Hand-over after the visit. The customer builds packaging machines, rents them out and repairs them in its own workshop. It needs an AC servo motor for the belt-driven positioning axes, 3,000 a year.

The axis asks for 2.2 N m continuously at 3,000 rpm (690 W), and 7 N m for up to 2 s. The drives are already in the cabinet: 230 V class, 320 V DC bus, 4 A rms continuous and 12 A rms peak. They accept any usual rotor position sensor, must know the angle within a turn at switch-on, and can cut out on a winding temperature signal. The axes need no holding torque with the power off.

The machine gives us four M6 bolts on a 100 mm circle, put in from the motor's side with 12 mm washers, and an 80 mm H7 centring bore, 4 mm deep. The pulley hub clamps on a plain 14 mm j6 shaft end that stands 30 mm out of the mounting face, with an M5 thread in its end. The belt pulls up to 250 N at the middle of that end.

Free room is 190 mm behind the face and 105 mm square round the shaft, except upward, where 75 mm from the shaft is free. The cables come along the top from the machine's side and end in M23 plugs, 6-pole power and 12-pole signal. They need 100 mm between mounting face and connector. One fitter holds the motor while bolting it on, so 4 kg at most.

It runs in dust and splashing water (IP54, plugs on) at up to 40 °C, with the shaft horizontal or pointing down. Transport can reach -20 °C.

Bearings should last 20,000 h at full belt pull and speed, and any dealer should stock them. The workshop must be able to renew the position sensor or a connector without drawing the rotor.

The designer's answer:

**2.2 N m between four bolts**

The bolts set the girth. Their washers reach in to a radius of 50 - 6 = 44 mm, so the body may be no more than about 84 mm across where they sit. Inside that come the front shield's screws, M4 on a 76 mm circle, and then its register in a 66.5 mm bore. A stack of 68 mm, put in from the rear, just finds a shoulder there. With a 40 mm bore and 75 mm of length, 2.2 N m asks for a shear stress of 2.2 / (2π × 0.02² × 0.075) = 11.7 kPa in the air gap, which a closed motor can carry without a fan (handbooks give 7 to 21 kPa).

That holds only with strong magnets. Ferrite has about a third of the flux of neodymium and would want some 225 mm of stack, where 190 mm is free for the whole motor. So the rotor carries six rows of three neodymium arcs, 3 mm thick, glued to a core of 32.5 mm. Hot, they keep about 1.1 T. Across 0.75 mm of glue, glass band and air, the gap holds 1.1 × 3 / 3.75 = 0.88 T. The rings of magnets are stepped round by 6.7 degrees, a third of a slot pitch, because cogging repeats once per slot. At 3,000 rpm a 9.2 g magnet pulls outward with only 16 N, so a 0.3 mm glass band is ample: 6 × 16 / (2π × 0.3 × 24.8) = 2 MPa, where it bears hundreds.

The stator has 18 slots and nine full-pitch coils of 43 turns. Full pitch uses all the flux, but the heads overlap and stand out 14.5 mm at each end. I estimate 0.94 mWb a pole after leakage and skew. With 129 turns a phase at 150 Hz this gives 4.44 × 150 × 129 × 0.00094 = 81 V, or 140 V between lines. The bus can give 226 V, so 86 V remain for the winding's own drop at peak current. Its resistance takes √3 × 9 × 2.2 = 34 V; the share of its inductance is still to be worked out. The torque constant is 3 × 81 / 314 = 0.77 N m/A: 2.9 A continuous and just over 9 A at peak, inside the drive's 4 and 12 A.

**Heat, and a stator that must not turn**

A phase comes to about 2.2 Ω hot, so the copper makes 3 × 2.9² × 2.2 = 55 W. It must leave through the housing, which calls for tight contact with the stack. A steel housing would expand with the stack but add about 1.1 kg and bring the motor to 4.5 kg. A cast aluminium one would need 1 degree of draft, which over 126 mm is 2.2 mm a side against a wall of 3.5 mm. I take extruded 6063-T6, sawn and bored through in one chucking, so that both registers and the stator's seat share an axis. Its corners are turned down to 84 mm behind the flange, which leaves 2 mm to the washers.

The stack, ground to 68.1 mm, is shrunk into a 68 mm seat. Aluminium outgrows steel by 11 millionths per degree, so the loosest fit, 0.068 mm, is gone if everything warms by 91 K. A 3 mm pin in a groove of the stack therefore stands ready: 7 N m at 34 mm is 206 N, or 29 MPa in shear.

The sheets are 0.5 mm electrical steel. At 450,000 a year they come from a progressive die; each stack is welded along six notches. Slot liners, wedges and phase separators are a 0.25 mm laminate of polyester film and aramid paper, entered as PET, cut and bent hot. Moulded PBT caps close off both heads. A bead in each phase trips the drive at 130 °C, 25 K short of what the laminate is rated for.

**Shaft and bearings**

Shaft and rotor core are one piece of C45, turned and then ground on its seats. The weakest neck that carries belt pull and torque is 13.6 mm, at the mounting face. There 250 N on a 15 mm lever gives 15 MPa in bending and 7 N m gives 14 MPa in torsion, together 29 MPa; even doubled for the notch, that is little for C45, which endures some 250 MPa in rotating bending.

The front bearing, a sealed 6003, is fixed between a lip and a steel plate drawn up by three M3 screws. The rear one, a sealed 6001, slides in its seat under a wave spring that gives 84 N at its 2.0 mm gap, so the aluminium housing can grow more than the steel shaft. With bearing centres 122.5 mm apart, the belt loads the front one with 250 × 146 / 122.5 = 298 N, about 330 N with the preload. At a rating of 6 kN that means some 33,000 h at 3,000 rpm; magnetic pull brings my estimate down to 29,000 h.

A pressed-on brass ring at each end of the core gives stock to drill for balance.

**A rear end that the workshop can open**

An optical encoder would resolve finer, but its electronics would sit beside a winding that I expect well above 100 °C. A resolver is only iron and copper, and gives the angle at switch-on. In front of the rear bearing it could be reached only by drawing the rotor. So it sits behind that bearing, in its own room within the rear shield, under a cover with four screws. A key and a lock nut hold its rotor; three clamps hold its stator, which can be turned for phasing.

Both shields and the cover are die-cast in A380: at 3,000 a year the dies save milling hubs, ribs and pockets from solid. Bearing seats, registers and the mounting face get 0.5 mm of stock and are turned. The cover is used as cast.

The two M23 receptacles are bought, angled, and stand on the shield's roof with their mouths forward. A ring-shaped board behind the winding joins three coils in series for each phase and closes the star. Its socket, and one for the temperature beads, reach through windows in the shield's web. Power, temperature and resolver leads all end in keyed plugs with service loops, so a receptacle comes off with its leads, uncut. The earth lead has its own screw on a bare spot face.

O-rings of 1.5 mm cord seal both registers and the receptacles, squeezed by 20 percent. A sponge gasket lies under the cover, and sealing rings under the screws that enter the motor.

**Putting it together**

The finished stator drops into the heated housing along its pin, and the rear shield goes on. The rotor, already carrying the front shield, is guided in between centres, because its magnets would otherwise snatch at the bore. Resolver, receptacles, plugs and cover follow from outside. For new bearings the workshop takes off the resolver and the four front screws, and draws the rotor forward. Held by hand, it could snatch back and crush fingers between front shield and housing. With the first motors the workshop therefore gets a second copy of the assembly fixture, for drawing the rotor and for putting it back. Its centres hold the rotor and a screw moves the housing, so that neither can snatch. That is one more tool to pay for, and the manual forbids drawing the rotor without it.

**Against the note**

- Torque and speed: 2.2 N m at 3,000 rpm is reached on paper at 2.9 A. 7 N m takes just over 9 A, but up to what speed the bus can drive that is open until the winding's inductance is worked out; both to be tested. If the speed is too low, the coils need fewer turns, for which the drive's 12 A leave room.
- Heat at 40 °C: I estimate up to 116 °C in the winding, and 2 s at peak adds about 9 K. That is close to the 130 °C trip; to be tested. If it trips, stack and housing must grow into the 20 mm still free behind.
- Room: met, with 170 of 190 mm behind the face, 92 of 105 mm square, and 67 of 75 mm above the shaft.
- Cables: met, M23 with 6 and 12 poles, 118 mm from the face to the power mouth and 123 mm to the signal mouth (100 mm needed).
- Mass: about 3.4 kg by estimate; to be weighed.
- Bearings: fatigue life met at an estimated 29,000 h against 20,000 h, and both are stock sizes. How long their grease lasts beside a hot winding is to be worked out from their temperature, and tested; if too short, both need a high-temperature grease.
- Machine fit: bolts (7 mm holes on 100 mm), 80 mm spigot (3 mm high) and 14 j6 shaft end (30 mm, M5 thread) all met. The spigot is turned to h7, looser than the j6 of IEC 60072, so the motor can sit up to 0.03 mm off centre.
- IP54: to be tested. The shaft has only the bearing's own seal; pointing up, the front recess would hold water on it. Should water pass, the front shield must take a shaft seal.
- Transport at -20 °C: to be tested. The shrink fit then stresses the housing to an estimated 165 MPa, against a least yield of 170 MPa. That is too close for an estimate, and the pin's hole adds a notch: before release the housing must change to a stronger alloy, such as 6082-T6 (250 MPa).
- Repair: met without drawing the rotor. A new resolver must, however, be trimmed to the motor's back EMF, which takes a means of spinning the shaft; the customer must still be asked whether its workshop has one.

design.py (build123d, millimetres) builds the pieces and their assembly, and ends with product, the parts list, where each made piece names the folder of its shop programs. Its other words: bodies: what moves as one, the first standing still; joins: how the copies of a body hold; joints: a tree, each at 0 in the pose drawn; flexible: thin and springy; cables: drawn only; order: each copy with the way it comes from, and how far; show: about six seconds of the product at work; stands: false if it is held, hung or bolted down; mounted: what a wall, door or bench holds; set: formed after fitting; in_place: wound, tied or threaded where it sits; yearly: how many are made in a year; spec: the ratings, loads, sizes and flows of such a product; drives: what moves each axis; tools: tool points with their payload; tolerances: datums, sizes and fits that matter, by piece. Part 1 of 2:

FILE: design.py
"""Flange-mounted brushless AC servo motor, 92 mm flange, 2.2 N m, with resolver.

A station is a distance behind the flange's mounting face. Round pieces have z along the shaft,
rising toward the rear, and y up; their angles are as seen from the rear.
"""
import functools
from math import cos, degrees, radians, sin, tan

from build123d import *


# Mounting face: IEC 60072 flange FF100 with a 14 x 30 shaft end
FLANGE, FLANGE_T, FLANGE_CORNER_D = 92, 9, 115
SPIGOT_D, SPIGOT_H = 80, 3
BOLT_CIRCLE, BOLT_HOLE, BOLT_TURN = 100, 7, 45
END_D, END_L = 14, 30
SPIGOT_FIT = "h7"  # for an H7 bore; the standard's j6 is closer than the lathe holds
END_FIT = [-0.003, 0.008]  # j6
AXIS_HEIGHT = FLANGE / 2
EDGE = 0.3  # edge break
LEAD_IN = 0.5

# Die castings
STOCK = 0.5  # on machined faces
OUTER_DRAFT, INNER_DRAFT, POCKET_DRAFT = 1, 2, 4
CAST_R, RIB_T = 0.8, 2.5  # inside corners and inner ribs

# Screws: head diameter, head height, socket across flats, socket depth
HEADS = {3: (5.5, 3, 2.5, 1.65), 4: (7, 4, 3, 2.2)}
PITCH = {3: 0.5, 4: 0.7, 5: 0.8, 8: 1.25}
CLEARANCE = {3: 3.4, 4: 4.5}
DRILL_POINT = 140

# Front shield
RECESS_D, HUB_D, HUB_FACE, LIP_D = 62, 40, 1.5, 28
POCKET_FLOOR, RIB_W = 6.5, 9.5
MARK_D, MARK_CIRCLE, MARK_DEPTH = 6.8, 50, 0.2  # ejector pads
TIE_CIRCLE, FRONT_TIE_TURN, TIE_SEAT, TIE_COUNTERBORE = 76, 60, 4.5, 7.8
PLATE_CIRCLE, PLATE_TURN, PLATE_SEAT, PLATE_COUNTERBORE = 44, 90, 5.5, 6.2
SEAL_T, PLATE_SEAL, TIE_SEAL = 1, (3.7, 5.9), (4.5, 7)  # sealing rings under the screws that enter the motor: bore, outside
CORING_D, CORING_RIM, CORING_FLOOR, TIE_BOSS, BOLT_BOSS = 72, 3, 4, 12, 13  # the pocket in the flange's back
REGISTER_L, REGISTER_PLAY = 6, 0.03
FRONT_BORE, REAR_BORE = 66.5, 68.5  # the housing's registers
FRONT_RING, REAR_RING, FOOT_RING = 64, 66, 16  # the O-rings' bores
CORD, GROOVE_W, GROOVE_DEPTH, GROOVE_AT = 1.5, 2, 1.2, 2  # O-rings and their grooves

# Bearings: bore, outside, width, inner ring's shoulder
FRONT_BEARING, FRONT_BEARING_AT = (17, 35, 10, 22.8), 3.5  # 6003-2RS
REAR_BEARING, REAR_BEARING_AT = (12, 28, 8, 17.1), 127  # 6001-2RS
PLATE_AT = FRONT_BEARING_AT + FRONT_BEARING[2]
PLATE_D, PLATE_BORE, PLATE_T = 57.5, 31, 3
PILOT_R, PILOT_W, PILOT_TURN = 26.75, 4, PLATE_TURN - 60  # three lugs in the front shield centre the plate and clock it
PLATE_NOTCH_R, PLATE_NOTCH_W = PILOT_R - 0.25, PILOT_W + 0.8
PLATE_NIP = 0.2  # the outer ring stands proud of its seat, by more than the 0.12 that it may be narrow
SPRING_GAP, SPRING_T, SPRING_D, SPRING_BORE, SPRING_PRESS = 2, 0.4, 27.4, 22.6, 0.2

# Circlips, DIN 471: groove diameter, thickness, width of the back, width of the lugs, eyes
FRONT_CLIP, CLIP_TURN = (16.2, 1, 2.3, 3.8, 1.7), -15  # 17 x 1
CLIP_PLAY = 0.1

# Housing; it lies behind the flange
BODY, BODY_CORNER_D, BODY_EDGE_R, LENGTH = 75, 94, 1.5, 170
SEAM = 135
HOUSING_L = SEAM - FLANGE_T
NECK_END, NECK_ANGLE = 47, 25
NECK_D = 84  # clears the mounting bolts' washers
TIE_THREAD, TIE_DRILL, REAR_TIE_GRID = 11, 14, (56.5, 52)
DOWEL_D, DOWEL_L, DOWEL_FIT, DOWEL_AT, DOWEL_TIP = 3, 14, 0.02, 104, 32.85  # the stator's pin, in a lower corner

# Stator: 18 slots, 6 poles
STATOR_D, STATOR_BORE, SHEET, SHEETS, STACK_AT, SHRINK_FIT = 68, 40, 0.5, 150, 33, 0.1
STACK = SHEET * SHEETS
SLOTS, POLES, STATOR_TURN = 18, 6, 90
SLOT_PITCH = 360 / SLOTS
TOOTH_W, SLOT_MOUTH, SLOT_TOP, SLOT_CENTRE = 3.6, 2, 21, 26.4
SLOT_R = SLOT_CENTRE * sin(radians(SLOT_PITCH / 2)) - TOOTH_W / 2
SLOT_BOTTOM = SLOT_CENTRE + SLOT_R
WELDS, WELD_NOTCH_R, WELD_NOTCH_DEPTH, WELD_TURN = 6, 1.5, 0.6, -SLOT_PITCH / 2
GUIDE_W, GUIDE_FLOOR, GUIDE_TURN = DOWEL_D + 0.1, DOWEL_TIP - 0.15, 6.5 * SLOT_PITCH  # the groove for the pin lies behind a tooth, between two welds
DOWEL_TURN = STATOR_TURN + GUIDE_TURN

# Slot insulation: the liner runs up to the tooth tips, and a U-shaped wedge laps inside it
FILM_T, LINER_OVER, VARNISH = 0.25, 2, 0.02
LINER_TOP, LINED = SLOT_TOP + VARNISH, FILM_T + 2 * VARNISH
NOSE_CENTRE = (LINER_TOP - TOOTH_W / 2 - LINED) / (1 - sin(radians(SLOT_PITCH / 2)))
NOSE_R, WEDGE_END = NOSE_CENTRE - LINER_TOP, 24.5

# Winding: nine coils of 43 turns of 0.67 mm wire, each over three slots; heights count from the stack's ends
COILS, COIL_SPAN = SLOTS // 2, 360 / POLES
COIL_PITCH = 360 / COILS
TURN_OUTER_R, TURN_INNER_R, TURN_T = 29.8, 23.4, 3.7  # an end turn runs from the outer layer to the inner one
KNEE_TOP, TURN_FOOT, OVERHANG = 4.8, 5.8, 14.5
WIRE_D, START_R, FINISH_R = 0.7, 29.5, 22.6
SEPARATOR_TURNS = (33, 68)  # along a coil: past both ends of its crossing with the next
LACING_W, LACING_T, LACING_TURN = 1.5, 0.15, (COIL_PITCH + COIL_SPAN) / 2
PTC_D, PTC_L, PTC_BED, PTC_TURN, PTC_COILS = 3.5, 8, 1.2, 27, (-2, -1, 0)  # three neighbouring coils are the three phases

# Insulating caps over both winding heads
CAP_WALL, CAP_FLOOR, CAP_DRAFT, CAP_R = 1, 1, 0.7, 0.4
CAP_BORE = STATOR_BORE - 0.2  # narrower than the stack, so that an entering rotor meets plastic and not the teeth's edges
FRONT_CAP_D, REAR_CAP_D, CAP_FLAT = FRONT_BORE - 0.3, STATOR_D - 0.6, GUIDE_FLOOR
CAP_DEPTH = OVERHANG + LACING_T + 0.05
CAP_H = CAP_DEPTH + CAP_FLOOR
CAP_COLLAR = SEAM - REGISTER_L - 0.5 - STACK_AT - STACK  # it ends just short of the rear shield, so that the stator can't creep back
FUNNEL_D, LEDGE_R = 2.4, 31.2
STUD_D, STUD_CIRCLE, STUD_HEAD, STUD_HEAD_H, STUD_PLAY = 2, 43.4, 3, 1, 0.2

# Connection board
BOARD_D, BOARD_BORE, BOARD_T = 64, 38, 1.6
BOARD_LIFT, SOLDER_END = 1.5, 0.8  # room over the cap's floor; how far wires and pins stand out of the board
BOARD_SEAT = CAP_H + BOARD_LIFT
BOARD_AT = STACK_AT + STACK + BOARD_SEAT
WIRE_HOLE, POST_D, POST_HOLE = 1, 1, 1.3

# Inner sockets: length, width, height, and how deep the plug enters; they open toward the rear cover
PHASE_SOCKET, PHASE_SOCKET_R, PHASE_SOCKET_TURN, PHASE_PITCH = (15.6, 5.4, 12, 7), 26, COIL_PITCH, 5
PTC_SOCKET, PTC_SOCKET_R, PTC_SOCKET_TURN = (6, 4, 15, 5), 27.2, -25
RESOLVER_SOCKET, RESOLVER_SOCKET_TURN = (8, 6, 8, 5), 30
SOCKET_WALL, PLUG_PLAY, PLUG_GRIP, SIGNAL_PITCH = 0.7, 0.05, 5, 2
POCKET_HALF, POCKET_R = PTC_SOCKET[0] / 2 + PLUG_PLAY, PTC_SOCKET_R - PTC_SOCKET[1] / 2 - PLUG_PLAY  # the PTC socket's pocket in the rear cap
PTC_LEAD_R, PTC_WAY = 31.2, (1.6, 3.2)
BOARD_NOTCH_R, BOARD_NOTCH_W = POCKET_R - CAP_WALL - 0.2, 2 * (POCKET_HALF + CAP_WALL + 0.2)

# Rotor
AIR_GAP, BAND_T, BAND_LEAD, MAGNET_T, MAGNET_W, MAGNET_RINGS, GLUE_LINE = 0.4, 0.3, (0.2, 2), 3, 16, 3, 0.05
BAND_D = STATOR_BORE - 2 * AIR_GAP
MAGNET_R = BAND_D / 2 - BAND_T
MAGNET_L, MAGNET_PITCH = 24.8, STACK / MAGNET_RINGS  # three at +0.1 leave 0.3 for glue
SKEW_STEP = SLOT_PITCH / MAGNET_RINGS
CORE_D = 2 * (MAGNET_R - MAGNET_T - GLUE_LINE)
RING_D, RING_BORE, RING_T, RING_FIT = 38, 24, 4, 0.05
ROTOR_END = STACK_AT + STACK + RING_T

# Resolver, size 15
RESOLVER_D, RESOLVER_BODY_D, RESOLVER_L, RESOLVER_PILOT, RESOLVER_AT = 37, 33.5, 16, 6, 139.5
RESOLVER_BORE, RESOLVER_ROTOR_D, RESOLVER_SHAFT = 22, 21.4, 9.52
CLAMP_CIRCLE, CLAMP_TURN, CLAMP_T, CLAMP_W, CLAMP_NOSE, CLAMP_HEEL = 45, 90, 2, 10, 5.5, 5
CLAMP_RELIEF, HEEL_R = 0.3, 24.8  # each clamp bears on the resolver and on a land outside its screw
TAIL_THREAD, NUT_AF, NUT_HEX, NUT_T, TAIL_WASHER = 8, 13, 6.8, 8, (8.4, 16, 1.6)
KEY_W, KEY_L, KEY_SEAT, KEY_WAY, KEY_AT = 3, 10, 1.8, 1.4, RESOLVER_AT + 7  # DIN 6885 A
SPACER_AT = REAR_BEARING_AT + REAR_BEARING[2]
SPACER_D, SPACER_BORE, SPACER_L = 17, 12.05, RESOLVER_AT - SPACER_AT

# Shaft: diameter and end station of each step, from the front
BEARING_FIT, SLIP_FIT = 0.01, 0.02
TAIL_END = 166.5
SHAFT_STEPS = [
    (END_D, 0),
    (FRONT_BEARING[0] + BEARING_FIT, PLATE_AT),
    (22, STACK_AT - RING_T - LEAD_IN),  # collar
    (RING_BORE + RING_FIT, STACK_AT),
    (CORE_D, STACK_AT + STACK),  # the magnets' back iron
    (RING_BORE + RING_FIT, ROTOR_END + LEAD_IN),
    (16, REAR_BEARING_AT),
    (REAR_BEARING[0] + BEARING_FIT, RESOLVER_AT - LEAD_IN),
    (RESOLVER_SHAFT - SLIP_FIT, RESOLVER_AT + RESOLVER_L - 3),
    (TAIL_THREAD, TAIL_END),
]
RELIEF_W, RELIEF_DEPTH, THREAD_RELIEF_D, THREAD_RELIEF_W = 1.5, 0.2, 6.2, 2.5
CENTRE_THREAD, CENTRE_THREAD_L, CENTRE_DRILL_L, CENTRE_MOUTH = 5, 12.5, 17, 8.4  # DIN 332 D, M5
TAIL_CENTRE = 3  # mouth of the rear centre hole

# Rear shield; its z starts at the seam
SHIELD_L = 30
WEB_T, ROOM_HALF, ROOM_CORNER_D = 3, 33.5, 87
ROOF_RIB = 7.5  # ribs under the roof, in which the receptacles' screw holes end
TIE_SPOT, TIE_SPOT_FLOOR = 7.5, WEB_T - EDGE  # spot faces for the sealing rings
REAR_HUB_D, REAR_HUB_FRONT, SHAFT_WAY, SEAT_HUB_D = 35, -9, 22, 43
SPRING_FLOOR = REAR_BEARING_AT + REAR_BEARING[2] + SPRING_GAP - SEAM
SEAT_FLOOR = RESOLVER_AT - SEAM
SEAT_TOP = SEAT_FLOOR + RESOLVER_PILOT
WINDOW_PLAY = 0.8  # round the stator's two sockets, which reach through the web
REGISTER_BEVEL = 2  # keeps the register 3 mm from the board's pads
EARTH_AT, LUG_T, LUG_ARM, LUG_BARREL, LUG_H, LUG_TURN, WASHER_T = (-27, 0), 0.8, 6.5, 3.4, 6.5, 80, 0.5
EARTH_PAD_D, EARTH_PAD, EARTH_SPOT = 8, 6.5, 9  # the pad is spot-faced and left bare
BOSS_D, BOSS_REACH = 7, 27.5  # the bosses' tops are turned out to this radius

# Rear cover
GASKET_T, GASKET_GAP, GASKET_WEB = 1.5, 1, 3.2
COVER_AT = SEAM + SHIELD_L + GASKET_GAP
COVER_H, COVER_WALL, COVER_LIP, COVER_PLAY = LENGTH - COVER_AT, 2, 2.5, 0.3
COVER_SCREWS, COVER_BOSS, COVER_PAD = (65, 34), 8, 5.4
COVER_THREAD, COVER_DRILL, COUNTERSINK_D = 8, 10, 6.8
HEAD_SINK = (COUNTERSINK_D - 2.24 * 3) / 2
REAR_SHRINK = SHIELD_L * tan(radians(OUTER_DRAFT))

# M23 angled receptacles on 25 mm flanges
PLUG_PITCH, PLUG_HEIGHT = 28.5, 18
PLUG_AT, SIGNAL_REACH, POWER_REACH, POWER_BEADS = 150, 27, 32, (14, 17, 20)
PLUG_THREAD, PLUG_BARREL, PLUG_BORE = 23, 21, 18.5
FOOT, FOOT_T, FOOT_HOLES = 25, 3, 19.8
COLLAR_D, COLLAR_TOP, LEAD_WAY, SWING_ROOM = 16, 8, 13, 2
INSERT_DEPTH, INSERT_L = 19, 9  # from the mouth to the insert's back
PIN_L, PIN_TAIL = 17, 1
POWER_PIN_D, SIGNAL_PIN_D = 2, 1
ROOF_WAY = 15  # passes the inner plugs and the earth lug
PHASE_LEAD, SIGNAL_LEAD, PTC_LEAD = 1.8, 0.9, 1.2  # over the insulation


def polar(r, angle):
    return r * cos(radians(angle)), r * sin(radians(angle))


def ring_of(circle, count, turn):
    return [polar(circle / 2, turn + k * 360 / count) for k in range(count)]


def corners_of(width, height):
    return [(i * width / 2, j * height / 2) for i, j in ((1, 1), (-1, 1), (-1, -1), (1, -1))]


POWER_PINS = ring_of(12, 6, 0)
SIGNAL_PINS = ring_of(13, 9, 0) + ring_of(5, 3, 60)
BOLTS = ring_of(BOLT_CIRCLE, 4, BOLT_TURN)
FRONT_TIES = ring_of(TIE_CIRCLE, 4, FRONT_TIE_TURN)
REAR_TIES = corners_of(*REAR_TIE_GRID)
PLATE_SCREWS = ring_of(PLATE_CIRCLE, 3, PLATE_TURN)
CLAMP_SCREWS = ring_of(CLAMP_CIRCLE, 3, CLAMP_TURN)
COVER_HOLES = corners_of(*COVER_SCREWS)
FOOT_SCREWS = corners_of(FOOT_HOLES, FOOT_HOLES)
STUDS = ring_of(STUD_CIRCLE, 3, PHASE_SOCKET_TURN)
PHASE_POLES = [(0, k * PHASE_PITCH) for k in (-1, 0, 1)]
PTC_POLES = [(0, side * SIGNAL_PITCH / 2) for side in (-1, 1)]
RESOLVER_POLES = [(side * SIGNAL_PITCH / 2, k * SIGNAL_PITCH) for side in (-1, 1) for k in (-1, 0, 1)]
NOTCH_CIRCLE = STATOR_D + 2 * (WELD_NOTCH_R - WELD_NOTCH_DEPTH)
WELD_NOTCHES = ring_of(NOTCH_CIRCLE, WELDS, WELD_TURN)
SIGNAL_X, POWER_X = -PLUG_PITCH / 2, PLUG_PITCH / 2
ROOF_THREAD, ROOF_DRILL, LEAD_WAY_L = 5.8, 6.6, 8  # the screw holes are blind
UP = (Align.CENTER, Align.CENTER, Align.MIN)
DOWN = (Align.CENTER, Align.CENTER, Align.MAX)


def level(z):
    return Plane.XY.offset(z)


def slope(angle):
    return tan(radians(angle))


def radial(r, angle):
    """A place at that radius, with its x pointing outward."""
    return Location(polar(r, angle), angle)


def half_section(*points):
    """A face of (radius, z) points, to be revolved about z; a third number rounds that corner."""
    with BuildSketch(Plane.XZ) as section:
        Polygon(*[point[:2] for point in points], align=None)
        for r, z, radius in (point for point in points if len(point) == 3):
            fillet(section.vertices().sort_by_distance((r, z, 0))[0], radius)
    return section.sketch


def edges_at(part, z):
    return part.edges().filter_by(lambda e: abs(e.bounding_box().min.Z - z) < 1e-3 and abs(e.bounding_box().max.Z - z) < 1e-3)


def tapped_hole(d, thread, drill):
    """The room of a blind tapped hole, from z = 0 downward."""
    core = (d - PITCH[d]) / 2
    with BuildPart() as hole:
        revolve(half_section((0, 0), (d / 2, 0), (d / 2, -thread), (core, -thread), (core, -drill), (0, -drill - core / slope(DRILL_POINT / 2))), Axis.Z)
    return hole.part


def rib(z, height, start, end):
    """A drafted rib along +x with rounded roots, standing on z."""
    half, top = RIB_T / 2, RIB_T / 2 - height * slope(POCKET_DRAFT)
    side = [(half + 1, z - 0.5), (half + 1, z), (half, z, CAST_R), (top, z + height)]
    with BuildPart() as part:
        extrude(half_section(*side, *[(-x, *rest) for x, *rest in side[::-1]]).moved(Location((start, 0, 0), (0, 0, 90))), amount=end - start, dir=(1, 0, 0))
    return part.part


def body_outline(z, half, corner_d, top=None, radius=BODY_EDGE_R):
    """The body's section: a square with its corners on a circle."""
    with BuildSketch(level(z)) as outline:
        with Locations((0, -half)):
            Rectangle(2 * half, half + (top or half), align=(Align.CENTER, Align.MIN))
        Circle(corner_d / 2, mode=Mode.INTERSECT)
        fillet(outline.vertices().filter_by(lambda v: abs(v.Y) > 1), radius)
    return outline.sketch


def flange_outline(z, over=0):
    with BuildSketch(level(z)) as outline:
        Rectangle(FLANGE + 2 * over, FLANGE + 2 * over)
        Circle(FLANGE_CORNER_D / 2 + over, mode=Mode.INTERSECT)
    return outline.sketch


def register_profile(bore, face, way):
    """(radius, z) of a shield's register with its O-ring groove, from its root at z = face to its tip."""
    r, root = (bore - REGISTER_PLAY) / 2, bore / 2 - GROOVE_DEPTH
    steps = [(r, 0), (r, GROOVE_AT), (root, GROOVE_AT), (root, GROOVE_AT + GROOVE_W), (r, GROOVE_AT + GROOVE_W), (r, REGISTER_L - LEAD_IN), (r - LEAD_IN, REGISTER_L)]
    return [(radius, face + way * z) for radius, z in steps]


# ---------------------------------------------------------------- frame

@functools.cache
def cast_front_shield():
    """The front shield as it leaves the die; it parts at the flange's back."""
    back, top = FLANGE_T + STOCK, -SPIGOT_H - STOCK
    recess = lambda z: RECESS_D / 2 - (z + SPIGOT_H) * slope(POCKET_DRAFT)
    depth = POCKET_FLOOR - HUB_FACE
    spread = depth * slope(POCKET_DRAFT)
    with BuildPart() as casting:
        extrude(flange_outline(back, STOCK + EDGE), amount=-FLANGE_T - 2 * STOCK, taper=INNER_DRAFT)
        # the flange is cored from behind, between its rim and the housing's land
        with BuildSketch(level(back)) as coring:
            add(flange_outline(0, -CORING_RIM))
            with Locations(BOLTS):
                Circle(BOLT_BOSS / 2, mode=Mode.SUBTRACT)
            Circle(BOLT_CIRCLE / 2 + 1, mode=Mode.INTERSECT)
            fillet(coring.vertices(), 1.2)
        extrude(amount=CORING_FLOOR - back, taper=POCKET_DRAFT, mode=Mode.SUBTRACT)
        with BuildSketch(level(CORING_FLOOR)) as land:
            Circle(CORING_D / 2 + spread)
            with Locations(FRONT_TIES):
                Circle(TIE_BOSS / 2 + spread)
            fillet(land.vertices().filter_by(lambda v: Vector(v.X, v.Y).length < CORING_D / 2 + 1 and abs(v.Y) > 1), 2)
        extrude(amount=back - CORING_FLOOR, taper=POCKET_DRAFT)
        fillet(edges_at(casting, CORING_FLOOR), 0.6)
        spigot = SPIGOT_D / 2 + STOCK
        revolve(half_section((0, 0), (spigot + 2, 0), (spigot + 2, -STOCK), (spigot + 0.1, -STOCK, CAST_R), (spigot, top), (0, top)), Axis.Z)
        revolve(half_section((0, top), (recess(top), top), (recess(POCKET_FLOOR), POCKET_FLOOR), (0, POCKET_FLOOR)), Axis.Z, mode=Mode.SUBTRACT)
        # hub and three ribs
        with BuildSketch(Plane(origin=(0, 0, POCKET_FLOOR), x_dir=(1, 0, 0), z_dir=(0, 0, -1))) as star:
            Circle(HUB_D / 2 + spread)
            with PolarLocations(0, 3, -PLATE_TURN):
                Rectangle(RECESS_D / 2 + 2, RIB_W + 2 * spread, align=(Align.MIN, Align.CENTER))
            fillet(star.vertices().filter_by(lambda v: Vector(v.X, v.Y).length < HUB_D / 2 + 1 and abs(v.Y) > 1), 1.5)
        ribs = extrude(amount=depth, taper=POCKET_DRAFT, mode=Mode.PRIVATE)
        add(ribs.fillet(0.6, edges_at(ribs, HUB_FACE).filter_by(lambda e: Vector(e.center().X, e.center().Y).length < RECESS_D / 2)))
        in_recess = lambda e: Vector(e.center().X, e.center().Y).length < RECESS_D / 2
        rib_ends = casting.edges().filter_by(lambda e: e.bounding_box().size.Z > depth - 1 and e.bounding_box().min.Z > 0 and RECESS_D / 2 - 2 < Vector(e.center().X, e.center().Y).length < RECESS_D / 2)
        fillet(rib_ends, 1.5)
        fillet(edges_at(casting, POCKET_FLOOR).filter_by(in_recess), 1)
        # ejector pads in the pockets and on the ribs
        for z, turn in ((POCKET_FLOOR, PLATE_TURN + 60), (HUB_FACE, PLATE_TURN)):
            with BuildSketch(level(z)):
                with PolarLocations(MARK_CIRCLE / 2, 3, turn):
                    Circle(MARK_D / 2)
            extrude(amount=MARK_DEPTH, taper=10, mode=Mode.SUBTRACT)
        # register, bearing hub, screw bosses and inner ribs
        outer, ring, tip = FRONT_BORE / 2 + STOCK, FRONT_BORE / 2 - 4, back + REGISTER_L
        revolve(half_section((ring - 1.5, FLANGE_T), (outer + 1.5, FLANGE_T), (outer + 1.5, back), (outer + 0.2, back, CAST_R), (outer, tip), (ring, tip),
                             (ring - 0.3, back, CAST_R), (ring - 1.5, back)), Axis.Z)
        with BuildSketch(level(back)) as hub:
            Circle(FRONT_BEARING[1] / 2 + 3.5)
            with Locations(PLATE_SCREWS):
                Circle(BOSS_D / 2 + 0.3)
            fillet(hub.vertices().filter_by(lambda v: abs(v.Y) > 1 and Vector(v.X, v.Y).length < FRONT_BEARING[1] / 2 + 3.6), 1.5)
        extrude(amount=PLATE_AT - FLANGE_T, taper=POCKET_DRAFT)
        fillet(edges_at(casting, back).filter_by(lambda e: e.distance_to((0, 0, back)) < ring - 3), CAST_R)
        inner_rib = rib(back, 2.5, HUB_D / 2, ring + 1)
        with PolarLocations(0, 3, PILOT_TURN):
            add(inner_rib)
        # the ribs end in the lugs that take the bearing plate
        with BuildPart(mode=Mode.PRIVATE) as lug:
            for z, flare in ((back, REGISTER_L * slope(POCKET_DRAFT)), (tip, 0)):
                with BuildSketch(level(z)):
                    with Locations((PILOT_R - STOCK - flare, 0)):
                        RectangleRounded(ring + 2 - PILOT_R + STOCK + flare, PILOT_W + flare, CAST_R, align=(Align.MIN, Align.CENTER))
            loft(ruled=True)
            with Locations((PILOT_R + 2, 0, back)):
                Box(3 * PILOT_W, 2 * PILOT_W, STOCK, align=DOWN)
            fillet(edges_at(lug, back).filter_by(lambda e: abs(e.center().Y) < PILOT_W - 1 and abs(e.center().X - PILOT_R - 2) < PILOT_W + 1), 0.6)
        with PolarLocations(0, 3, PILOT_TURN):
            add(lug.part)
        # cored bearing seat and shaft opening
        seat, lip, floor = FRONT_BEARING[1] / 2 - STOCK, LIP_D / 2 - STOCK, FRONT_BEARING_AT + STOCK
        revolve(half_section((0, HUB_FACE), (lip + 0.15, HUB_FACE), (lip, floor), (seat - 0.3, floor, CAST_R), (seat + 0.15, PLATE_AT + STOCK), (0, PLATE_AT + STOCK)), Axis.Z, mode=Mode.SUBTRACT)
        # cored bolt holes and counterbores
        for places, d, z0, z1 in ((BOLTS, BOLT_HOLE, -STOCK, back), (FRONT_TIES, TIE_COUNTERBORE, top, TIE_SEAT - STOCK), (PLATE_SCREWS, PLATE_COUNTERBORE, HUB_FACE, PLATE_SEAT - STOCK)):
            with BuildSketch(level(z0)):
                with Locations(places):
                    Circle(d / 2 - EDGE)
            extrude(amount=z1 - z0, taper=3, mode=Mode.SUBTRACT)
    return casting.part


def make_front_shield():
    far, seat, hub_back = FLANGE, FRONT_BEARING[1] / 2, PLATE_AT - PLATE_NIP
    spigot, recess, tip = SPIGOT_D / 2, RECESS_D / 2, FLANGE_T + REGISTER_L
    with BuildPart() as shield:
        add(cast_front_shield())
        # mounting face and spigot
        revolve(half_section((recess - 1, -5), (recess - 1, -SPIGOT_H + 1 + EDGE), (recess + EDGE, -SPIGOT_H), (spigot - EDGE, -SPIGOT_H), (spigot, EDGE - SPIGOT_H), (spigot, 0), (far, 0), (far, -5)), Axis.Z, mode=Mode.SUBTRACT)
        # back face and register
        revolve(half_section((far, FLANGE_T), *register_profile(FRONT_BORE, FLANGE_T, 1), (seat, tip), (seat, tip + 2), (far, tip + 2)), Axis.Z, mode=Mode.SUBTRACT)
        # bearing seat behind its lip, and the plate's pilot
        revolve(half_section((0, 0), (LIP_D / 2, 0), (LIP_D / 2, FRONT_BEARING_AT), (seat, FRONT_BEARING_AT), (seat, hub_back - LEAD_IN), (seat + LEAD_IN, hub_back),
                             (PILOT_R, hub_back), (PILOT_R, tip - LEAD_IN), (PILOT_R + LEAD_IN, tip), (0, tip)), Axis.Z, mode=Mode.SUBTRACT)
        blank = extrude(flange_outline(0), amount=tip, mode=Mode.PRIVATE)
        add(blank.chamfer(EDGE, None, edges_at(blank, 0)) + Cylinder(spigot + 1, SPIGOT_H, align=DOWN, mode=Mode.PRIVATE), mode=Mode.INTERSECT)
        with Locations(Plane.XY.rotated((0, 180, 0))):
            with Locations(BOLTS):
                CounterSinkHole(BOLT_HOLE / 2, BOLT_HOLE / 2 + EDGE, FLANGE_T, 90)
        for places, d, bore, z in ((FRONT_TIES, 4, TIE_COUNTERBORE, TIE_SEAT), (PLATE_SCREWS, 3, PLATE_COUNTERBORE, PLATE_SEAT)):
            with Locations([(x, y, z) for x, y in places]):
                Cylinder(bore / 2, z + SPIGOT_H, align=DOWN, mode=Mode.SUBTRACT)
                Cylinder(CLEARANCE[d] / 2, tip, align=UP, mode=Mode.SUBTRACT)
    return shield.part


NECK_L = NECK_END - FLANGE_T - (BODY_CORNER_D - NECK_D) / 2 / slope(NECK_ANGLE)
SEAT_START = STACK_AT - FLANGE_T
SEAT_END = SEAT_START + STACK + 2
BORE_LEAD = (0.35, 1)  # 20 degree lead-in for the O-rings
HOUSING_BORE = [
    (REAR_BORE / 2 + BORE_LEAD[0], HOUSING_L), (REAR_BORE / 2, HOUSING_L - BORE_LEAD[1]), (REAR_BORE / 2, SEAT_END + 1),
    (STATOR_D / 2, SEAT_END), (STATOR_D / 2, SEAT_START), (FRONT_BORE / 2, SEAT_START),
    (FRONT_BORE / 2, BORE_LEAD[1]), (FRONT_BORE / 2 + BORE_LEAD[0], 0)]


def make_housing():
    """z starts at the face that lies on the flange."""
    with BuildPart() as housing:
        extrude(body_outline(0, BODY / 2, BODY_CORNER_D), amount=HOUSING_L)
        revolve(half_section((0, 0), (0, HOUSING_L), *HOUSING_BORE), Axis.Z, mode=Mode.SUBTRACT)
        # the corners are turned away for the mounting bolts
        clear = BODY_CORNER_D / 2 + 1
        revolve(half_section((NECK_D / 2, 0), (NECK_D / 2, NECK_L), (clear, NECK_END - FLANGE_T + 1 / slope(NECK_ANGLE)), (clear, 0)), Axis.Z, mode=Mode.SUBTRACT)
        screws = [Location((x, y, 0), (180, 0, 0)) for x, y in FRONT_TIES] + [Location((x, y, HOUSING_L)) for x, y in REAR_TIES]
        hole = tapped_hole(4, TIE_THREAD, TIE_DRILL)
        with Locations(screws):
            add(hole, mode=Mode.SUBTRACT)
        # reamed hole for the stator's pin
        with Locations(Rot(0, 0, DOWEL_TURN) * Pos(0, 0, DOWEL_AT - FLANGE_T) * Rot(0, 90, 0)):
            Cylinder((DOWEL_D - DOWEL_FIT) / 2, clear, align=UP, mode=Mode.SUBTRACT)
    return housing.part


def room_outline(z, inset=0, boss=COVER_BOSS, top=ROOM_HALF, ribs=False):
    """The opening of the resolver room, with the cover screws' bosses and, if asked for, the roof's ribs."""
    with BuildSketch(level(z)) as outline:
        with Locations((0, inset - ROOM_HALF)):
            Rectangle(2 * (ROOM_HALF - inset), ROOM_HALF + top - 2 * inset, align=(Align.CENTER, Align.MIN))
        Circle(ROOM_CORNER_D / 2 - inset, mode=Mode.INTERSECT)
        with Locations(COVER_HOLES):
            Circle(boss / 2 + inset, mode=Mode.SUBTRACT)
        if ribs:
            with Locations((0, top)):
                SlotCenterToCenter(PLUG_PITCH - FOOT_HOLES, ROOF_RIB, mode=Mode.SUBTRACT)
                with GridLocations(PLUG_PITCH + FOOT_HOLES, 0, 2, 1):
                    Circle(ROOF_RIB / 2, mode=Mode.SUBTRACT)
        walls = lambda v: Vector(v.X, v.Y).length > ROOM_CORNER_D / 2 - inset - 0.01 or max(abs(v.X), v.Y) > ROOM_HALF - inset - 0.01
        fillet(outline.vertices().filter_by(walls), 2)
    return outline.sketch


@functools.cache
def cast_rear_shield():
    """The rear shield as it leaves the die; it parts at the face toward the housing."""
    # shell, web, hubs and bosses
    front, rim, grown = -STOCK, SHIELD_L + STOCK, STOCK * slope(OUTER_DRAFT)
    with BuildPart() as casting:
        extrude(body_outline(front, BODY / 2 + grown, BODY_CORNER_D + 2 * grown, BODY / 2 + REAR_SHRINK + EDGE), amount=rim - front, taper=OUTER_DRAFT)
        extrude(room_outline(rim, ribs=True), amount=WEB_T - rim, taper=INNER_DRAFT, mode=Mode.SUBTRACT)
        fillet(edges_at(casting, WEB_T), CAST_R)
        # resolver seat with its clamp bosses
        with BuildSketch(level(WEB_T)) as hub:
            Circle(SEAT_HUB_D / 2 + 0.4)
            with Locations(CLAMP_SCREWS):
                Circle(BOSS_D / 2 + 0.4)
            fillet(hub.vertices().filter_by(lambda v: Vector(v.X, v.Y).length < SEAT_HUB_D / 2 + 0.5 and abs(v.Y) > 1), 1.5)
        extrude(amount=SEAT_TOP + STOCK - WEB_T, taper=3)
        fillet(edges_at(casting, WEB_T).filter_by(lambda e: e.distance_to((0, 0, WEB_T)) < BOSS_REACH), CAST_R)
        # earth pad, cored for its thread
        with BuildPart(mode=Mode.PRIVATE) as pad:
            revolve(half_section((0, 0), (EARTH_PAD_D / 2 + 1, 0), (EARTH_PAD_D / 2 + 1, WEB_T), (EARTH_PAD_D / 2 + 0.2, WEB_T, CAST_R), (EARTH_PAD_D / 2, EARTH_PAD + STOCK), (0, EARTH_PAD + STOCK)), Axis.Z)
        with Locations(EARTH_AT):
            add(pad.part)
        with BuildSketch(level(EARTH_PAD + STOCK)):
            with Locations(EARTH_AT):
                Circle(1.5)
        extrude(amount=front - EARTH_PAD - STOCK, taper=INNER_DRAFT, mode=Mode.SUBTRACT)
        # ribs from the hub to the walls
        web_rib = rib(WEB_T, 4, SEAT_HUB_D / 2 - 1, ROOM_HALF)
        with PolarLocations(0, 2, -90, 180):
            add(web_rib)
        # register and bearing hub
        outer, inner, tip = REAR_BORE / 2 + STOCK, REAR_BORE / 2 - 3.2, -REGISTER_L - STOCK
        hub_r, nose = REAR_HUB_D / 2, REAR_HUB_FRONT - STOCK
        revolve(half_section((0, 0), (outer + 1.5, 0), (outer + 1.5, front), (outer + 0.2, front, CAST_R), (outer, tip), (inner + 0.2 + REGISTER_BEVEL, tip),
                             (inner + 0.2, tip + REGISTER_BEVEL), (inner, front, CAST_R), (hub_r + 0.4, front, 2 * CAST_R), (hub_r, nose), (0, nose)), Axis.Z)
        # cored bores
        bearing, way, seat = REAR_BEARING[1] / 2 - STOCK, SHAFT_WAY / 2, RESOLVER_D / 2 - STOCK
        revolve(half_section((0, nose), (bearing + 0.2, nose), (bearing - 0.3, SPRING_FLOOR - STOCK, CAST_R), (way, SPRING_FLOOR - STOCK), (way + 0.3, SEAT_FLOOR + STOCK),
                             (seat - 0.2, SEAT_FLOOR + STOCK, CAST_R), (seat + 0.2, SEAT_TOP + STOCK), (0, SEAT_TOP + STOCK)), Axis.Z, mode=Mode.SUBTRACT)
        # cored windows for the stator's sockets
        over = WEB_T + CAST_R
        play = WINDOW_PLAY + (over - front) * slope(3)
        with BuildSketch(level(over)):
            for (length, width, *_), r, turn in ((PHASE_SOCKET, PHASE_SOCKET_R, PHASE_SOCKET_TURN), (PTC_SOCKET, PTC_SOCKET_R, PTC_SOCKET_TURN)):
                with Locations(radial(r, STATOR_TURN + turn)):
                    RectangleRounded(width + 2 * play, length + 2 * play, 2)
        extrude(amount=front - over, taper=3, mode=Mode.SUBTRACT)
    return casting.part


RELIEF_FLOOR = SEAT_TOP - CLAMP_RELIEF
RESOLVER_SEAT = [(HEEL_R, SEAT_TOP), (HEEL_R - CLAMP_RELIEF, RELIEF_FLOOR), (RESOLVER_D / 2 + EDGE, RELIEF_FLOOR), (RESOLVER_D / 2, RELIEF_FLOOR - EDGE), (RESOLVER_D / 2, SEAT_FLOOR)]


def make_rear_shield():
    far, bearing = FLANGE, REAR_BEARING[1] / 2 + BEARING_FIT
    nose, inside = REAR_HUB_FRONT, REAR_HUB_D / 2 + 3
    with BuildPart() as shield:
        add(cast_rear_shield())
        # joint face, register and bearing seat
        revolve(half_section((far, 0), *register_profile(REAR_BORE, 0, -1), (inside, -REGISTER_L), (inside, nose), (bearing + LEAD_IN, nose), (bearing, nose + LEAD_IN),
                             (bearing, SPRING_FLOOR), (0, SPRING_FLOOR), (0, nose - 2), (far, nose - 2)), Axis.Z, mode=Mode.SUBTRACT)
        # resolver seat, boss tops and rim
        revolve(half_section((0, SEAT_TOP), *RESOLVER_SEAT, (0, SEAT_FLOOR)), Axis.Z, mode=Mode.SUBTRACT)
        with Locations((0, 0, SEAT_TOP)):
            Cylinder(BOSS_REACH, 2 * STOCK, align=UP, mode=Mode.SUBTRACT)
        split(bisect_by=level(SHIELD_L), keep=Keep.BOTTOM)
        # connector face with its lead ways and screw holes
        roof = Plane(origin=(0, BODY / 2, PLUG_AT - SEAM), x_dir=(-1, 0, 0), z_dir=(0, 1, 0))
        split(bisect_by=roof, keep=Keep.BOTTOM)
        hole = tapped_hole(3, ROOF_THREAD, ROOF_DRILL)
        with Locations(roof):
            with Locations((SIGNAL_X, 0), (POWER_X, 0)):
                CounterSinkHole(ROOF_WAY / 2, ROOF_WAY / 2 + EDGE, LEAD_WAY_L, 90)
                with Locations(FOOT_SCREWS):
                    add(hole, mode=Mode.SUBTRACT)
        # screw holes along the axis
        for places, d in ((REAR_TIES, CLEARANCE[4]), (CLAMP_SCREWS, 3), ([EARTH_AT], 4)):
            with Locations([(x, y, -1) for x, y in places]):
                Cylinder(d / 2, SEAT_TOP + 1, align=UP, mode=Mode.SUBTRACT)
        with Locations([(x, y, TIE_SPOT_FLOOR) for x, y in REAR_TIES]):
            Cylinder(TIE_SPOT / 2, WEB_T, align=UP, mode=Mode.SUBTRACT)
        with Locations((*EARTH_AT, EARTH_PAD)):
            Cylinder(EARTH_SPOT / 2, 2 * STOCK, align=UP, mode=Mode.SUBTRACT)
        hole = tapped_hole(3, COVER_THREAD, COVER_DRILL)
        with Locations([(x, y, SHIELD_L) for x, y in COVER_HOLES]):
            add(hole, mode=Mode.SUBTRACT)
    return shield.part


def rim_outline(z):
    return body_outline(z, BODY / 2 - REAR_SHRINK, BODY_CORNER_D - 2 * REAR_SHRINK, BODY / 2)


def make_rear_cover():
    # used as cast; z starts at the gasket face
    crest = ROOM_HALF - ROOF_RIB / 2
    with BuildPart() as cover:
        extrude(rim_outline(0), amount=COVER_H, taper=3)
        fillet(edges_at(cover, COVER_H), CAST_R)
        # two lips pilot it in the rear shield
        with BuildSketch() as lips:
            add(body_outline(0, ROOM_HALF - COVER_PLAY, ROOM_CORNER_D - 2 * COVER_PLAY, crest - COVER_PLAY, 2))
            Rectangle(BODY, COVER_SCREWS[1] + 2 * BOSS_D, mode=Mode.SUBTRACT)
        extrude(amount=-COVER_LIP, taper=6)
        fillet(edges_at(cover, 0).filter_by(lambda e: e.distance_to(lips.sketch) < 0.01), 0.5)
        extrude(room_outline(-COVER_LIP, COVER_WALL, COVER_PAD, crest - 1), amount=COVER_LIP + COVER_H - COVER_WALL, taper=6, mode=Mode.SUBTRACT)
        fillet(edges_at(cover, COVER_H - COVER_WALL), CAST_R)
        # four pads land on the rear shield, and so set the gasket's squeeze
        with BuildSketch():
            with Locations(COVER_HOLES):
                Circle(COVER_PAD / 2)
        extrude(amount=-GASKET_GAP, taper=6)
        hole, head = CLEARANCE[3] / 2, COUNTERSINK_D / 2
        with BuildPart(mode=Mode.PRIVATE) as pin:
            revolve(half_section((0, -GASKET_GAP), (hole + 0.1, -GASKET_GAP), (hole, 0), (hole + 0.15, COVER_H - head + hole + 0.15), (head, COVER_H), (0, COVER_H)), Axis.Z)
        with Locations(COVER_HOLES):
            add(pin.part, mode=Mode.SUBTRACT)
    return cover.part


def make_cover_gasket():
    # closed-cell sponge, squeezed by a third; it runs inside the cover's screws
    with BuildPart() as gasket:
        extrude(rim_outline(0), amount=GASKET_T)
        extrude(room_outline(0, 0, COVER_PAD + 2 * GASKET_WEB), amount=GASKET_T, mode=Mode.SUBTRACT)
        with BuildSketch():
            with Locations(corners_of(COVER_SCREWS[0] + COVER_PAD, COVER_SCREWS[1])):
                SlotCenterToCenter(COVER_PAD, COVER_PAD)
        extrude(amount=GASKET_T, mode=Mode.SUBTRACT)
    return gasket.part


def make_bearing_plate():
    # Draws the front bearing's outer ring against the lip
    with BuildPart() as plate:
        with BuildSketch():
            Circle(PLATE_D / 2)
            Circle(PLATE_BORE / 2, mode=Mode.SUBTRACT)
            with PolarLocations(PLATE_NOTCH_R, 3, PILOT_TURN):
                Rectangle(PLATE_NOTCH_W, PLATE_NOTCH_W, align=(Align.MIN, Align.CENTER), mode=Mode.SUBTRACT)
        extrude(amount=PLATE_T)
        with Locations(PLATE_SCREWS):
            Hole(3 / 2)
    return plate.part


CLAMP_OUTLINE = [(-CLAMP_NOSE, -CLAMP_W / 2), (CLAMP_HEEL, -CLAMP_W / 2), (CLAMP_HEEL, CLAMP_W / 2), (-CLAMP_NOSE, CLAMP_W / 2)]
CLAMP_CORNER = 1.5


def make_resolver_clamp():
    with BuildPart() as clamp:
        with BuildSketch() as outline:
            Polygon(*CLAMP_OUTLINE, align=None)
            fillet(outline.vertices(), CLAMP_CORNER)
        extrude(amount=CLAMP_T)
        Hole(CLEARANCE[3] / 2)
    return clamp.part


# ---------------------------------------------------------------- stator

def pear_section(z, top, centre, radius, way=1):
    """Flat at x = top, with flanks that open by a slot pitch and run into a round end about x = centre; way -1 rounds the narrow end instead."""
    x, y = polar(radius, 90 + SLOT_PITCH / 2)
    half = y - (centre + x - top) * slope(SLOT_PITCH / 2)
    with BuildSketch(level(z)) as section:
        with BuildLine():
            Polyline((centre + x, y), (top, half), (top, -half), (centre + x, -y))
            ThreePointArc((centre + x, -y), (centre + way * radius, 0), (centre + x, y))
        make_face()
    return section.sketch


def slot_section(z, top, inset):
    return pear_section(z, top, SLOT_CENTRE, SLOT_R - inset)


def nose_section(z, end, inset):
    """The wedge's outline, from its round nose to x = end."""
    return pear_section(z, end, NOSE_CENTRE, NOSE_R - inset, -1)


def egg_section(z, nose, nose_r, end, end_r):
    """Two circles on the x axis, with their common tangents."""
    lean = (end_r - nose_r) / (end - nose)
    (x0, y0), (x1, y1) = [(x - r * lean, r * (1 - lean ** 2) ** 0.5) for x, r in ((nose, nose_r), (end, end_r))]
    with BuildSketch(level(z)) as section:
        with BuildLine():
            Line((x0, y0), (x1, y1))
            ThreePointArc((x1, y1), (end + end_r, 0), (x1, -y1))
            Line((x1, -y1), (x0, -y0))
            ThreePointArc((x0, -y0), (nose - nose_r, 0), (x0, y0))
        make_face()
    return section.sketch


def make_lamination():
    slot = slot_section(0, SLOT_TOP, 0)
    with BuildPart() as lamination:
        with BuildSketch():
            Circle((STATOR_D + SHRINK_FIT) / 2)
            Circle(STATOR_BORE / 2, mode=Mode.SUBTRACT)
            with PolarLocations(0, SLOTS):
                add(slot, mode=Mode.SUBTRACT)
            with PolarLocations(STATOR_BORE / 2, SLOTS):
                Rectangle(4, SLOT_MOUTH, mode=Mode.SUBTRACT)
            with Locations(WELD_NOTCHES):
                Circle(WELD_NOTCH_R, mode=Mode.SUBTRACT)
            with Locations(radial(GUIDE_FLOOR, GUIDE_TURN)):
                Rectangle(GUIDE_W, GUIDE_W, align=(Align.MIN, Align.CENTER), mode=Mode.SUBTRACT)
        extrude(amount=SHEET)
    return lamination.part


LINER_L = STACK + 2 * LINER_OVER



def make_slot_liner():
    with BuildPart() as liner:
        extrude(slot_section(0, LINER_TOP, VARNISH), amount=LINER_L)
        extrude(slot_section(0, LINER_TOP - 1, VARNISH + FILM_T), amount=LINER_L, mode=Mode.SUBTRACT)
    return liner.part


def make_slot_wedge():
    with BuildPart() as wedge:
        extrude(nose_section(0, WEDGE_END, 0), amount=LINER_L, dir=(0, 0, 1))
        extrude(nose_section(0, WEDGE_END + 1, FILM_T), amount=LINER_L, dir=(0, 0, 1), mode=Mode.SUBTRACT)
    return wedge.part


def end_turn_r(angle):
    return TURN_OUTER_R + (TURN_INNER_R - TURN_OUTER_R) * angle / COIL_SPAN


END_TURN = Edge.make_three_point_arc(*[polar(end_turn_r(a), a) for a in (-2, COIL_SPAN / 2, COIL_SPAN + 2)])
COIL_ENDS = [(START_R, 0), (FINISH_R, COIL_SPAN)]
WIRE_PLACES = [polar(r, a + k * COIL_PITCH) for k in range(COILS) for r, a in COIL_ENDS]


def beside_turn(angle, off):
    """The point that lies off outside an end turn's middle line, at that angle along the coil."""
    way, centre = Vector(*polar(1, angle)), END_TURN.arc_center
    along = way.dot(centre)
    return way * (along + ((END_TURN.radius + off) ** 2 - centre.length ** 2 + along ** 2) ** 0.5)


PTC_PLACE = beside_turn(PTC_TURN, (TURN_T + PTC_D) / 2 - PTC_BED)

def make_coil():
    """A bundle of wire in two slots, with its end turns and its two ends; z = 0 is the stack's middle."""
    face, inside = STACK / 2, FILM_T + VARNISH
    straight, step = face + LINER_OVER + 0.2, WEDGE_END + VARNISH
    with BuildSketch() as bundle:
        add(nose_section(0, step + 1, inside))
        add(slot_section(0, step, LINED))
    root = egg_section(straight, NOSE_CENTRE, NOSE_R - inside, SLOT_CENTRE, SLOT_R - LINED)
    with BuildPart() as coil:
        with BuildSketch(level(face + TURN_FOOT)):
            SlotArc(END_TURN, TURN_T)
        extrude(amount=OVERHANG - TURN_FOOT)
        fillet(edges_at(coil, face + OVERHANG), 0.6)
        for angle in (0, COIL_SPAN):
            r = end_turn_r(angle)
            knee = egg_section(face + KNEE_TOP, r - 0.15, TURN_T / 2 - 0.3, r + 0.1, TURN_T / 2 - 0.2).rotate(Axis.Z, angle)
            extrude(bundle.sketch.rotate(Axis.Z, angle), amount=straight, dir=(0, 0, 1))
            loft([root.rotate(Axis.Z, angle).face(), knee.face()], ruled=True)
            extrude(knee, amount=TURN_FOOT - KNEE_TOP, dir=(0, 0, 1))
        mirror(about=Plane.XY)
        # the forming die presses a bed for a thermistor into each rear end turn; the turns give way round it
        with Locations(PTC_PLACE + (0, 0, face + OVERHANG)):
            Cylinder(PTC_D / 2 + VARNISH, OVERHANG - TURN_FOOT, align=DOWN, mode=Mode.SUBTRACT)
        with Locations([(*polar(r, a), face + OVERHANG - 1) for r, a in COIL_ENDS]):
            Cylinder(WIRE_D / 2, 1 + BOARD_SEAT - OVERHANG + BOARD_T + SOLDER_END, align=UP)
    return coil.part


SEPARATOR_R = END_TURN.radius + TURN_T / 2 + VARNISH
SEPARATOR_H = OVERHANG - KNEE_TOP
SEPARATOR_FROM, SEPARATOR_TO = [Vector(1, 0).get_signed_angle(beside_turn(a, TURN_T / 2) - END_TURN.arc_center, Vector(0, 0, 1)) for a in SEPARATOR_TURNS]


def make_phase_separator():
    """Stands between two crossing end turns, and reaches below them; z is the axis of its curve."""
    with BuildPart() as separator:
        revolve(half_section((SEPARATOR_R, 0), (SEPARATOR_R + FILM_T, 0), (SEPARATOR_R + FILM_T, SEPARATOR_H), (SEPARATOR_R, SEPARATOR_H)), Axis.Z, SEPARATOR_TO - SEPARATOR_FROM)
    return separator.part


LACING_PLACE = beside_turn(LACING_TURN, TURN_T / 2 + VARNISH + FILM_T / 2)
LACING_LEAN = Vector(1, 0).get_signed_angle(LACING_PLACE - END_TURN.arc_center, Vector(0, 0, 1))


def make_lacing():
    """One stitch round two end turns and their separator; x runs across them, z = 0 is the stack's end."""
    inner = -TURN_T - FILM_T / 2 - 2 * VARNISH
    outer = END_TURN.rotate(Axis.Z, COIL_PITCH).distance_to(LACING_PLACE) + TURN_T / 2 + 2 * VARNISH
    loop = [(inner, TURN_FOOT - VARNISH), (-FILM_T, KNEE_TOP - VARNISH), (FILM_T, KNEE_TOP - VARNISH), (outer, TURN_FOOT - VARNISH), (outer, OVERHANG + VARNISH), (inner, OVERHANG + VARNISH)]
    with BuildPart() as lacing:
        with BuildSketch(Plane.XZ):
            hole = Polygon(*loop, align=None)
            offset(amount=LACING_T, kind=Kind.INTERSECTION)
            add(hole, mode=Mode.SUBTRACT)
        extrude(amount=LACING_W / 2, both=True)
    return lacing.part


def cap_cup(diameter, height, flat=None):
    """A ring-shaped cup, open at z = 0, where it lies on the stack; its inner wall pilots on the wedges' ends."""
    bore, lean = CAP_BORE / 2, slope(CAP_DRAFT)
    with BuildPart() as cup:
        for inset, depth, mode in ((0, height, Mode.ADD), (CAP_WALL, CAP_DEPTH, Mode.SUBTRACT)):
            with BuildSketch() as outline:
                Circle(diameter / 2 - inset)
                if flat:
                    split(bisect_by=Plane.YZ.offset(flat - inset), keep=Keep.BOTTOM)
                    fillet(outline.vertices().group_by(Axis.X)[-1], 10 - inset)
            block = extrude(outline.sketch, amount=depth, taper=CAP_DRAFT, mode=Mode.PRIVATE)
            block -= Cone(bore + inset, bore + inset + depth * lean, depth, align=UP, mode=Mode.PRIVATE)
            add(block, mode=mode)
        fillet(edges_at(cup, CAP_DEPTH), CAP_R)
    return cup.part


def make_front_cap():
    # Its flat passes the stator's pin, and its rounded mouth leads the rotor over the stack's edge
    with BuildPart() as cap:
        add(cap_cup(FRONT_CAP_D, CAP_H, CAP_FLAT))
        fillet(edges_at(cap, CAP_H), CAP_R + CAP_WALL)
    return cap.part


@functools.cache
def rear_cap_body():
    """The rear cap up to its studs: it carries the board and the PTC's socket."""
    lean = slope(CAP_DRAFT)
    collar, skirt = REAR_CAP_D / 2 - CAP_COLLAR * lean - CAP_WALL - 0.1, CAP_BORE / 2 + CAP_H * lean + CAP_WALL
    rise = (CAP_COLLAR - CAP_H) * lean
    with BuildPart() as cap:
        add(cap_cup(REAR_CAP_D, CAP_COLLAR))
        # two ledges seat the board inside the collar
        revolve(half_section((0, CAP_COLLAR), (collar, CAP_COLLAR), (collar - rise, BOARD_SEAT), (LEDGE_R, BOARD_SEAT), (LEDGE_R - 0.1, CAP_H, CAP_R),
                             (skirt + 0.1, CAP_H, CAP_R), (skirt, BOARD_SEAT), (0, BOARD_SEAT)), Axis.Z, mode=Mode.SUBTRACT)
        with Locations([(x, y, CAP_H) for x, y in STUDS]):
            Cylinder(STUD_HEAD / 2, BOARD_LIFT, align=UP)
        # the socket's pocket, with the way for its leads
        with BuildSketch(level(CAP_H)):
            with Locations(radial(POCKET_R - CAP_WALL, PTC_SOCKET_TURN)):
                RectangleRounded(collar + 0.6 - POCKET_R + CAP_WALL, 2 * (POCKET_HALF + CAP_WALL), 1.2, align=(Align.MIN, Align.CENTER))
        extrude(amount=CAP_COLLAR - CAP_H, taper=CAP_DRAFT)
        with BuildSketch(level(CAP_COLLAR)):
            with Locations(radial(POCKET_R - rise, PTC_SOCKET_TURN)):
                RectangleRounded(collar - 0.25 - POCKET_R + rise, 2 * (POCKET_HALF + rise), CAP_R, align=(Align.MIN, Align.CENTER))
        extrude(amount=CAP_H - CAP_COLLAR, taper=CAP_DRAFT, mode=Mode.SUBTRACT)
        with BuildSketch(level(CAP_DEPTH)):
            with Locations(radial(PTC_LEAD_R, PTC_SOCKET_TURN)):
                SlotOverall(*PTC_WAY[::-1], rotation=90)
        extrude(amount=CAP_FLOOR, mode=Mode.SUBTRACT)
        # funnels lead the coils' ends to the board's holes
        with BuildPart(mode=Mode.PRIVATE) as funnel:
            revolve(half_section((0, CAP_DEPTH - CAP_R), (FUNNEL_D / 2, CAP_DEPTH - CAP_R), (FUNNEL_D / 2, CAP_DEPTH), (WIRE_HOLE / 2, CAP_H - EDGE), (WIRE_HOLE / 2, CAP_H), (0, CAP_H)), Axis.Z)
        with Locations(WIRE_PLACES):
            add(funnel.part, mode=Mode.SUBTRACT)
    return cap.part


def rear_cap_blank():
    """As moulded, before its studs are heat-staked."""
    with BuildPart() as cap:
        add(rear_cap_body())
        length = BOARD_T + STUD_HEAD_H * (STUD_HEAD / STUD_D) ** 2
        taper = length * slope(CAP_DRAFT)
        with Locations([(x, y, BOARD_SEAT) for x, y in STUDS]):
            Cone(STUD_D / 2, STUD_D / 2 - taper, length, align=UP)
    return cap.part


def make_rear_cap():
    with BuildPart() as cap:
        add(rear_cap_body())
        with Locations([(x, y, BOARD_SEAT) for x, y in STUDS]):
            Cylinder(STUD_D / 2, BOARD_T, align=UP)
            with Locations((0, 0, BOARD_T)):
                Cylinder(STUD_HEAD / 2, STUD_HEAD_H, align=UP)
    return cap.part


def make_connection_board():
    with BuildPart() as board:
        with BuildSketch():
            Circle(BOARD_D / 2)
            Circle(BOARD_BORE / 2, mode=Mode.SUBTRACT)
            with Locations(radial(BOARD_NOTCH_R, PTC_SOCKET_TURN)):
                RectangleRounded(BOARD_D / 2, BOARD_NOTCH_W, 1, align=(Align.MIN, Align.CENTER), mode=Mode.SUBTRACT)
        extrude(amount=BOARD_T)
        with Locations(WIRE_PLACES):
            Hole(WIRE_HOLE / 2)
        with Locations(STUDS):
            Hole((STUD_D + STUD_PLAY) / 2)
        with Locations(radial(PHASE_SOCKET_R, PHASE_SOCKET_TURN)):
            with Locations(PHASE_POLES):
                Hole(POST_HOLE / 2)
    return board.part


def make_ptc():
    with BuildPart() as ptc:
        Cylinder(PTC_D / 2, PTC_L, align=UP)
        fillet(ptc.edges().filter_by(GeomType.CIRCLE), 0.5)
    return ptc.part


# ---------------------------------------------------------------- rotor

COLLAR, CORE, GROUND_STEPS, TAIL_SEAT = 2, 4, (0, 1, 3, 5, 7, 8), 8  # places in SHAFT_STEPS


def shaft_profile(stock=0):
    """(radius, station) along the shaft, without its grooves; stock is left on the ground steps."""
    points, start = [], -END_L
    for k, (d, end) in enumerate(SHAFT_STEPS):
        r = d / 2 + (stock if k in GROUND_STEPS else 0)
        edge = LEAD_IN if k in GROUND_STEPS or k > TAIL_SEAT else EDGE
        points += [(r - edge, start), (r, start + edge)] if k <= CORE else [(r, start)]
        points += [(r, end - edge), (r - edge, end)] if k >= CORE else [(r, end)]
        start = end
    return points


# Grooves: diameter, front station, width
FRONT_GROOVES = [(END_D - 2 * RELIEF_DEPTH, -RELIEF_W, RELIEF_W), (FRONT_CLIP[0], FRONT_BEARING_AT - FRONT_CLIP[1] - CLIP_PLAY, FRONT_CLIP[1] + CLIP_PLAY),
                 (FRONT_BEARING[0] - 2 * RELIEF_DEPTH, PLATE_AT - RELIEF_W, RELIEF_W), (RING_BORE - 2 * RELIEF_DEPTH, STACK_AT - 1, 1)]
REAR_GROOVES = [(RING_BORE - 2 * RELIEF_DEPTH, STACK_AT + STACK, 1),
                (REAR_BEARING[0] - 2 * RELIEF_DEPTH, REAR_BEARING_AT, RELIEF_W), (RESOLVER_SHAFT - 2 * RELIEF_DEPTH, RESOLVER_AT - LEAD_IN, RELIEF_W),
                (THREAD_RELIEF_D, SHAFT_STEPS[TAIL_SEAT][1], THREAD_RELIEF_W)]


def make_shaft():
    """In one piece with the rotor's core; z is the station."""
    with BuildPart() as shaft:
        revolve(half_section((0, -END_L), *shaft_profile(), (0, TAIL_END)), Axis.Z)
        for d, z, width in FRONT_GROOVES + REAR_GROOVES:
            revolve(half_section((d / 2, z), (d / 2 + 2, z), (d / 2 + 2, z + width), (d / 2, z + width)), Axis.Z, mode=Mode.SUBTRACT)
        # centre holes
        hole = tapped_hole(CENTRE_THREAD, CENTRE_THREAD_L, CENTRE_DRILL_L)
        with Locations(Location((0, 0, -END_L), (180, 0, 0))):
            add(hole, mode=Mode.SUBTRACT)
        for mouth, z, way in ((CENTRE_MOUTH, -END_L, 1), (TAIL_CENTRE, TAIL_END, -1)):
            revolve(half_section((0, z), (mouth / 2, z), (0, z + way * mouth / 2 / slope(30))), Axis.Z, mode=Mode.SUBTRACT)
        # key seat under the resolver
        with BuildSketch(Plane.YZ.offset(RESOLVER_SHAFT / 2 - KEY_SEAT)):
            with Locations((0, KEY_AT)):
                SlotOverall(KEY_L, KEY_W, rotation=90)
        extrude(amount=KEY_W, mode=Mode.SUBTRACT)
    return shaft.part


def ring_section(bore, outside, length, lead=LEAD_IN, edge=EDGE):
    a, b = bore / 2, outside / 2
    return half_section((a, lead), (a + lead, 0), (b - edge, 0), (b, edge), (b, length - edge), (b - edge, length), (a + lead, length), (a, length - lead))


def make_balance_ring():
    # Stock for balancing; the holes that are drilled into its face differ from rotor to rotor and are left out
    with BuildPart() as ring:
        revolve(ring_section(RING_BORE, RING_D, RING_T, EDGE, LEAD_IN), Axis.Z)
    return ring.part


def make_resolver_spacer():
    # The nut clamps the resolver's rotor, this and the rear bearing against one shoulder
    with BuildPart() as spacer:
        revolve(ring_section(SPACER_BORE, SPACER_D, SPACER_L, EDGE), Axis.Z)
    return spacer.part


def make_key():
    with BuildPart() as key:
        with BuildSketch(Plane.YZ):
            SlotOverall(KEY_L, KEY_W, rotation=90)
        extrude(amount=KEY_W)
    return key.part


def make_magnet():
    # An arc segment with parallel sides, oriented through its thickness
    with BuildPart() as magnet:
        with BuildSketch():
            Circle(MAGNET_R)
            Circle(MAGNET_R - MAGNET_T, mode=Mode.SUBTRACT)
            Rectangle(MAGNET_R + 1, MAGNET_W, align=(Align.MIN, Align.CENTER), mode=Mode.INTERSECT)
        extrude(amount=MAGNET_L)
    return magnet.part
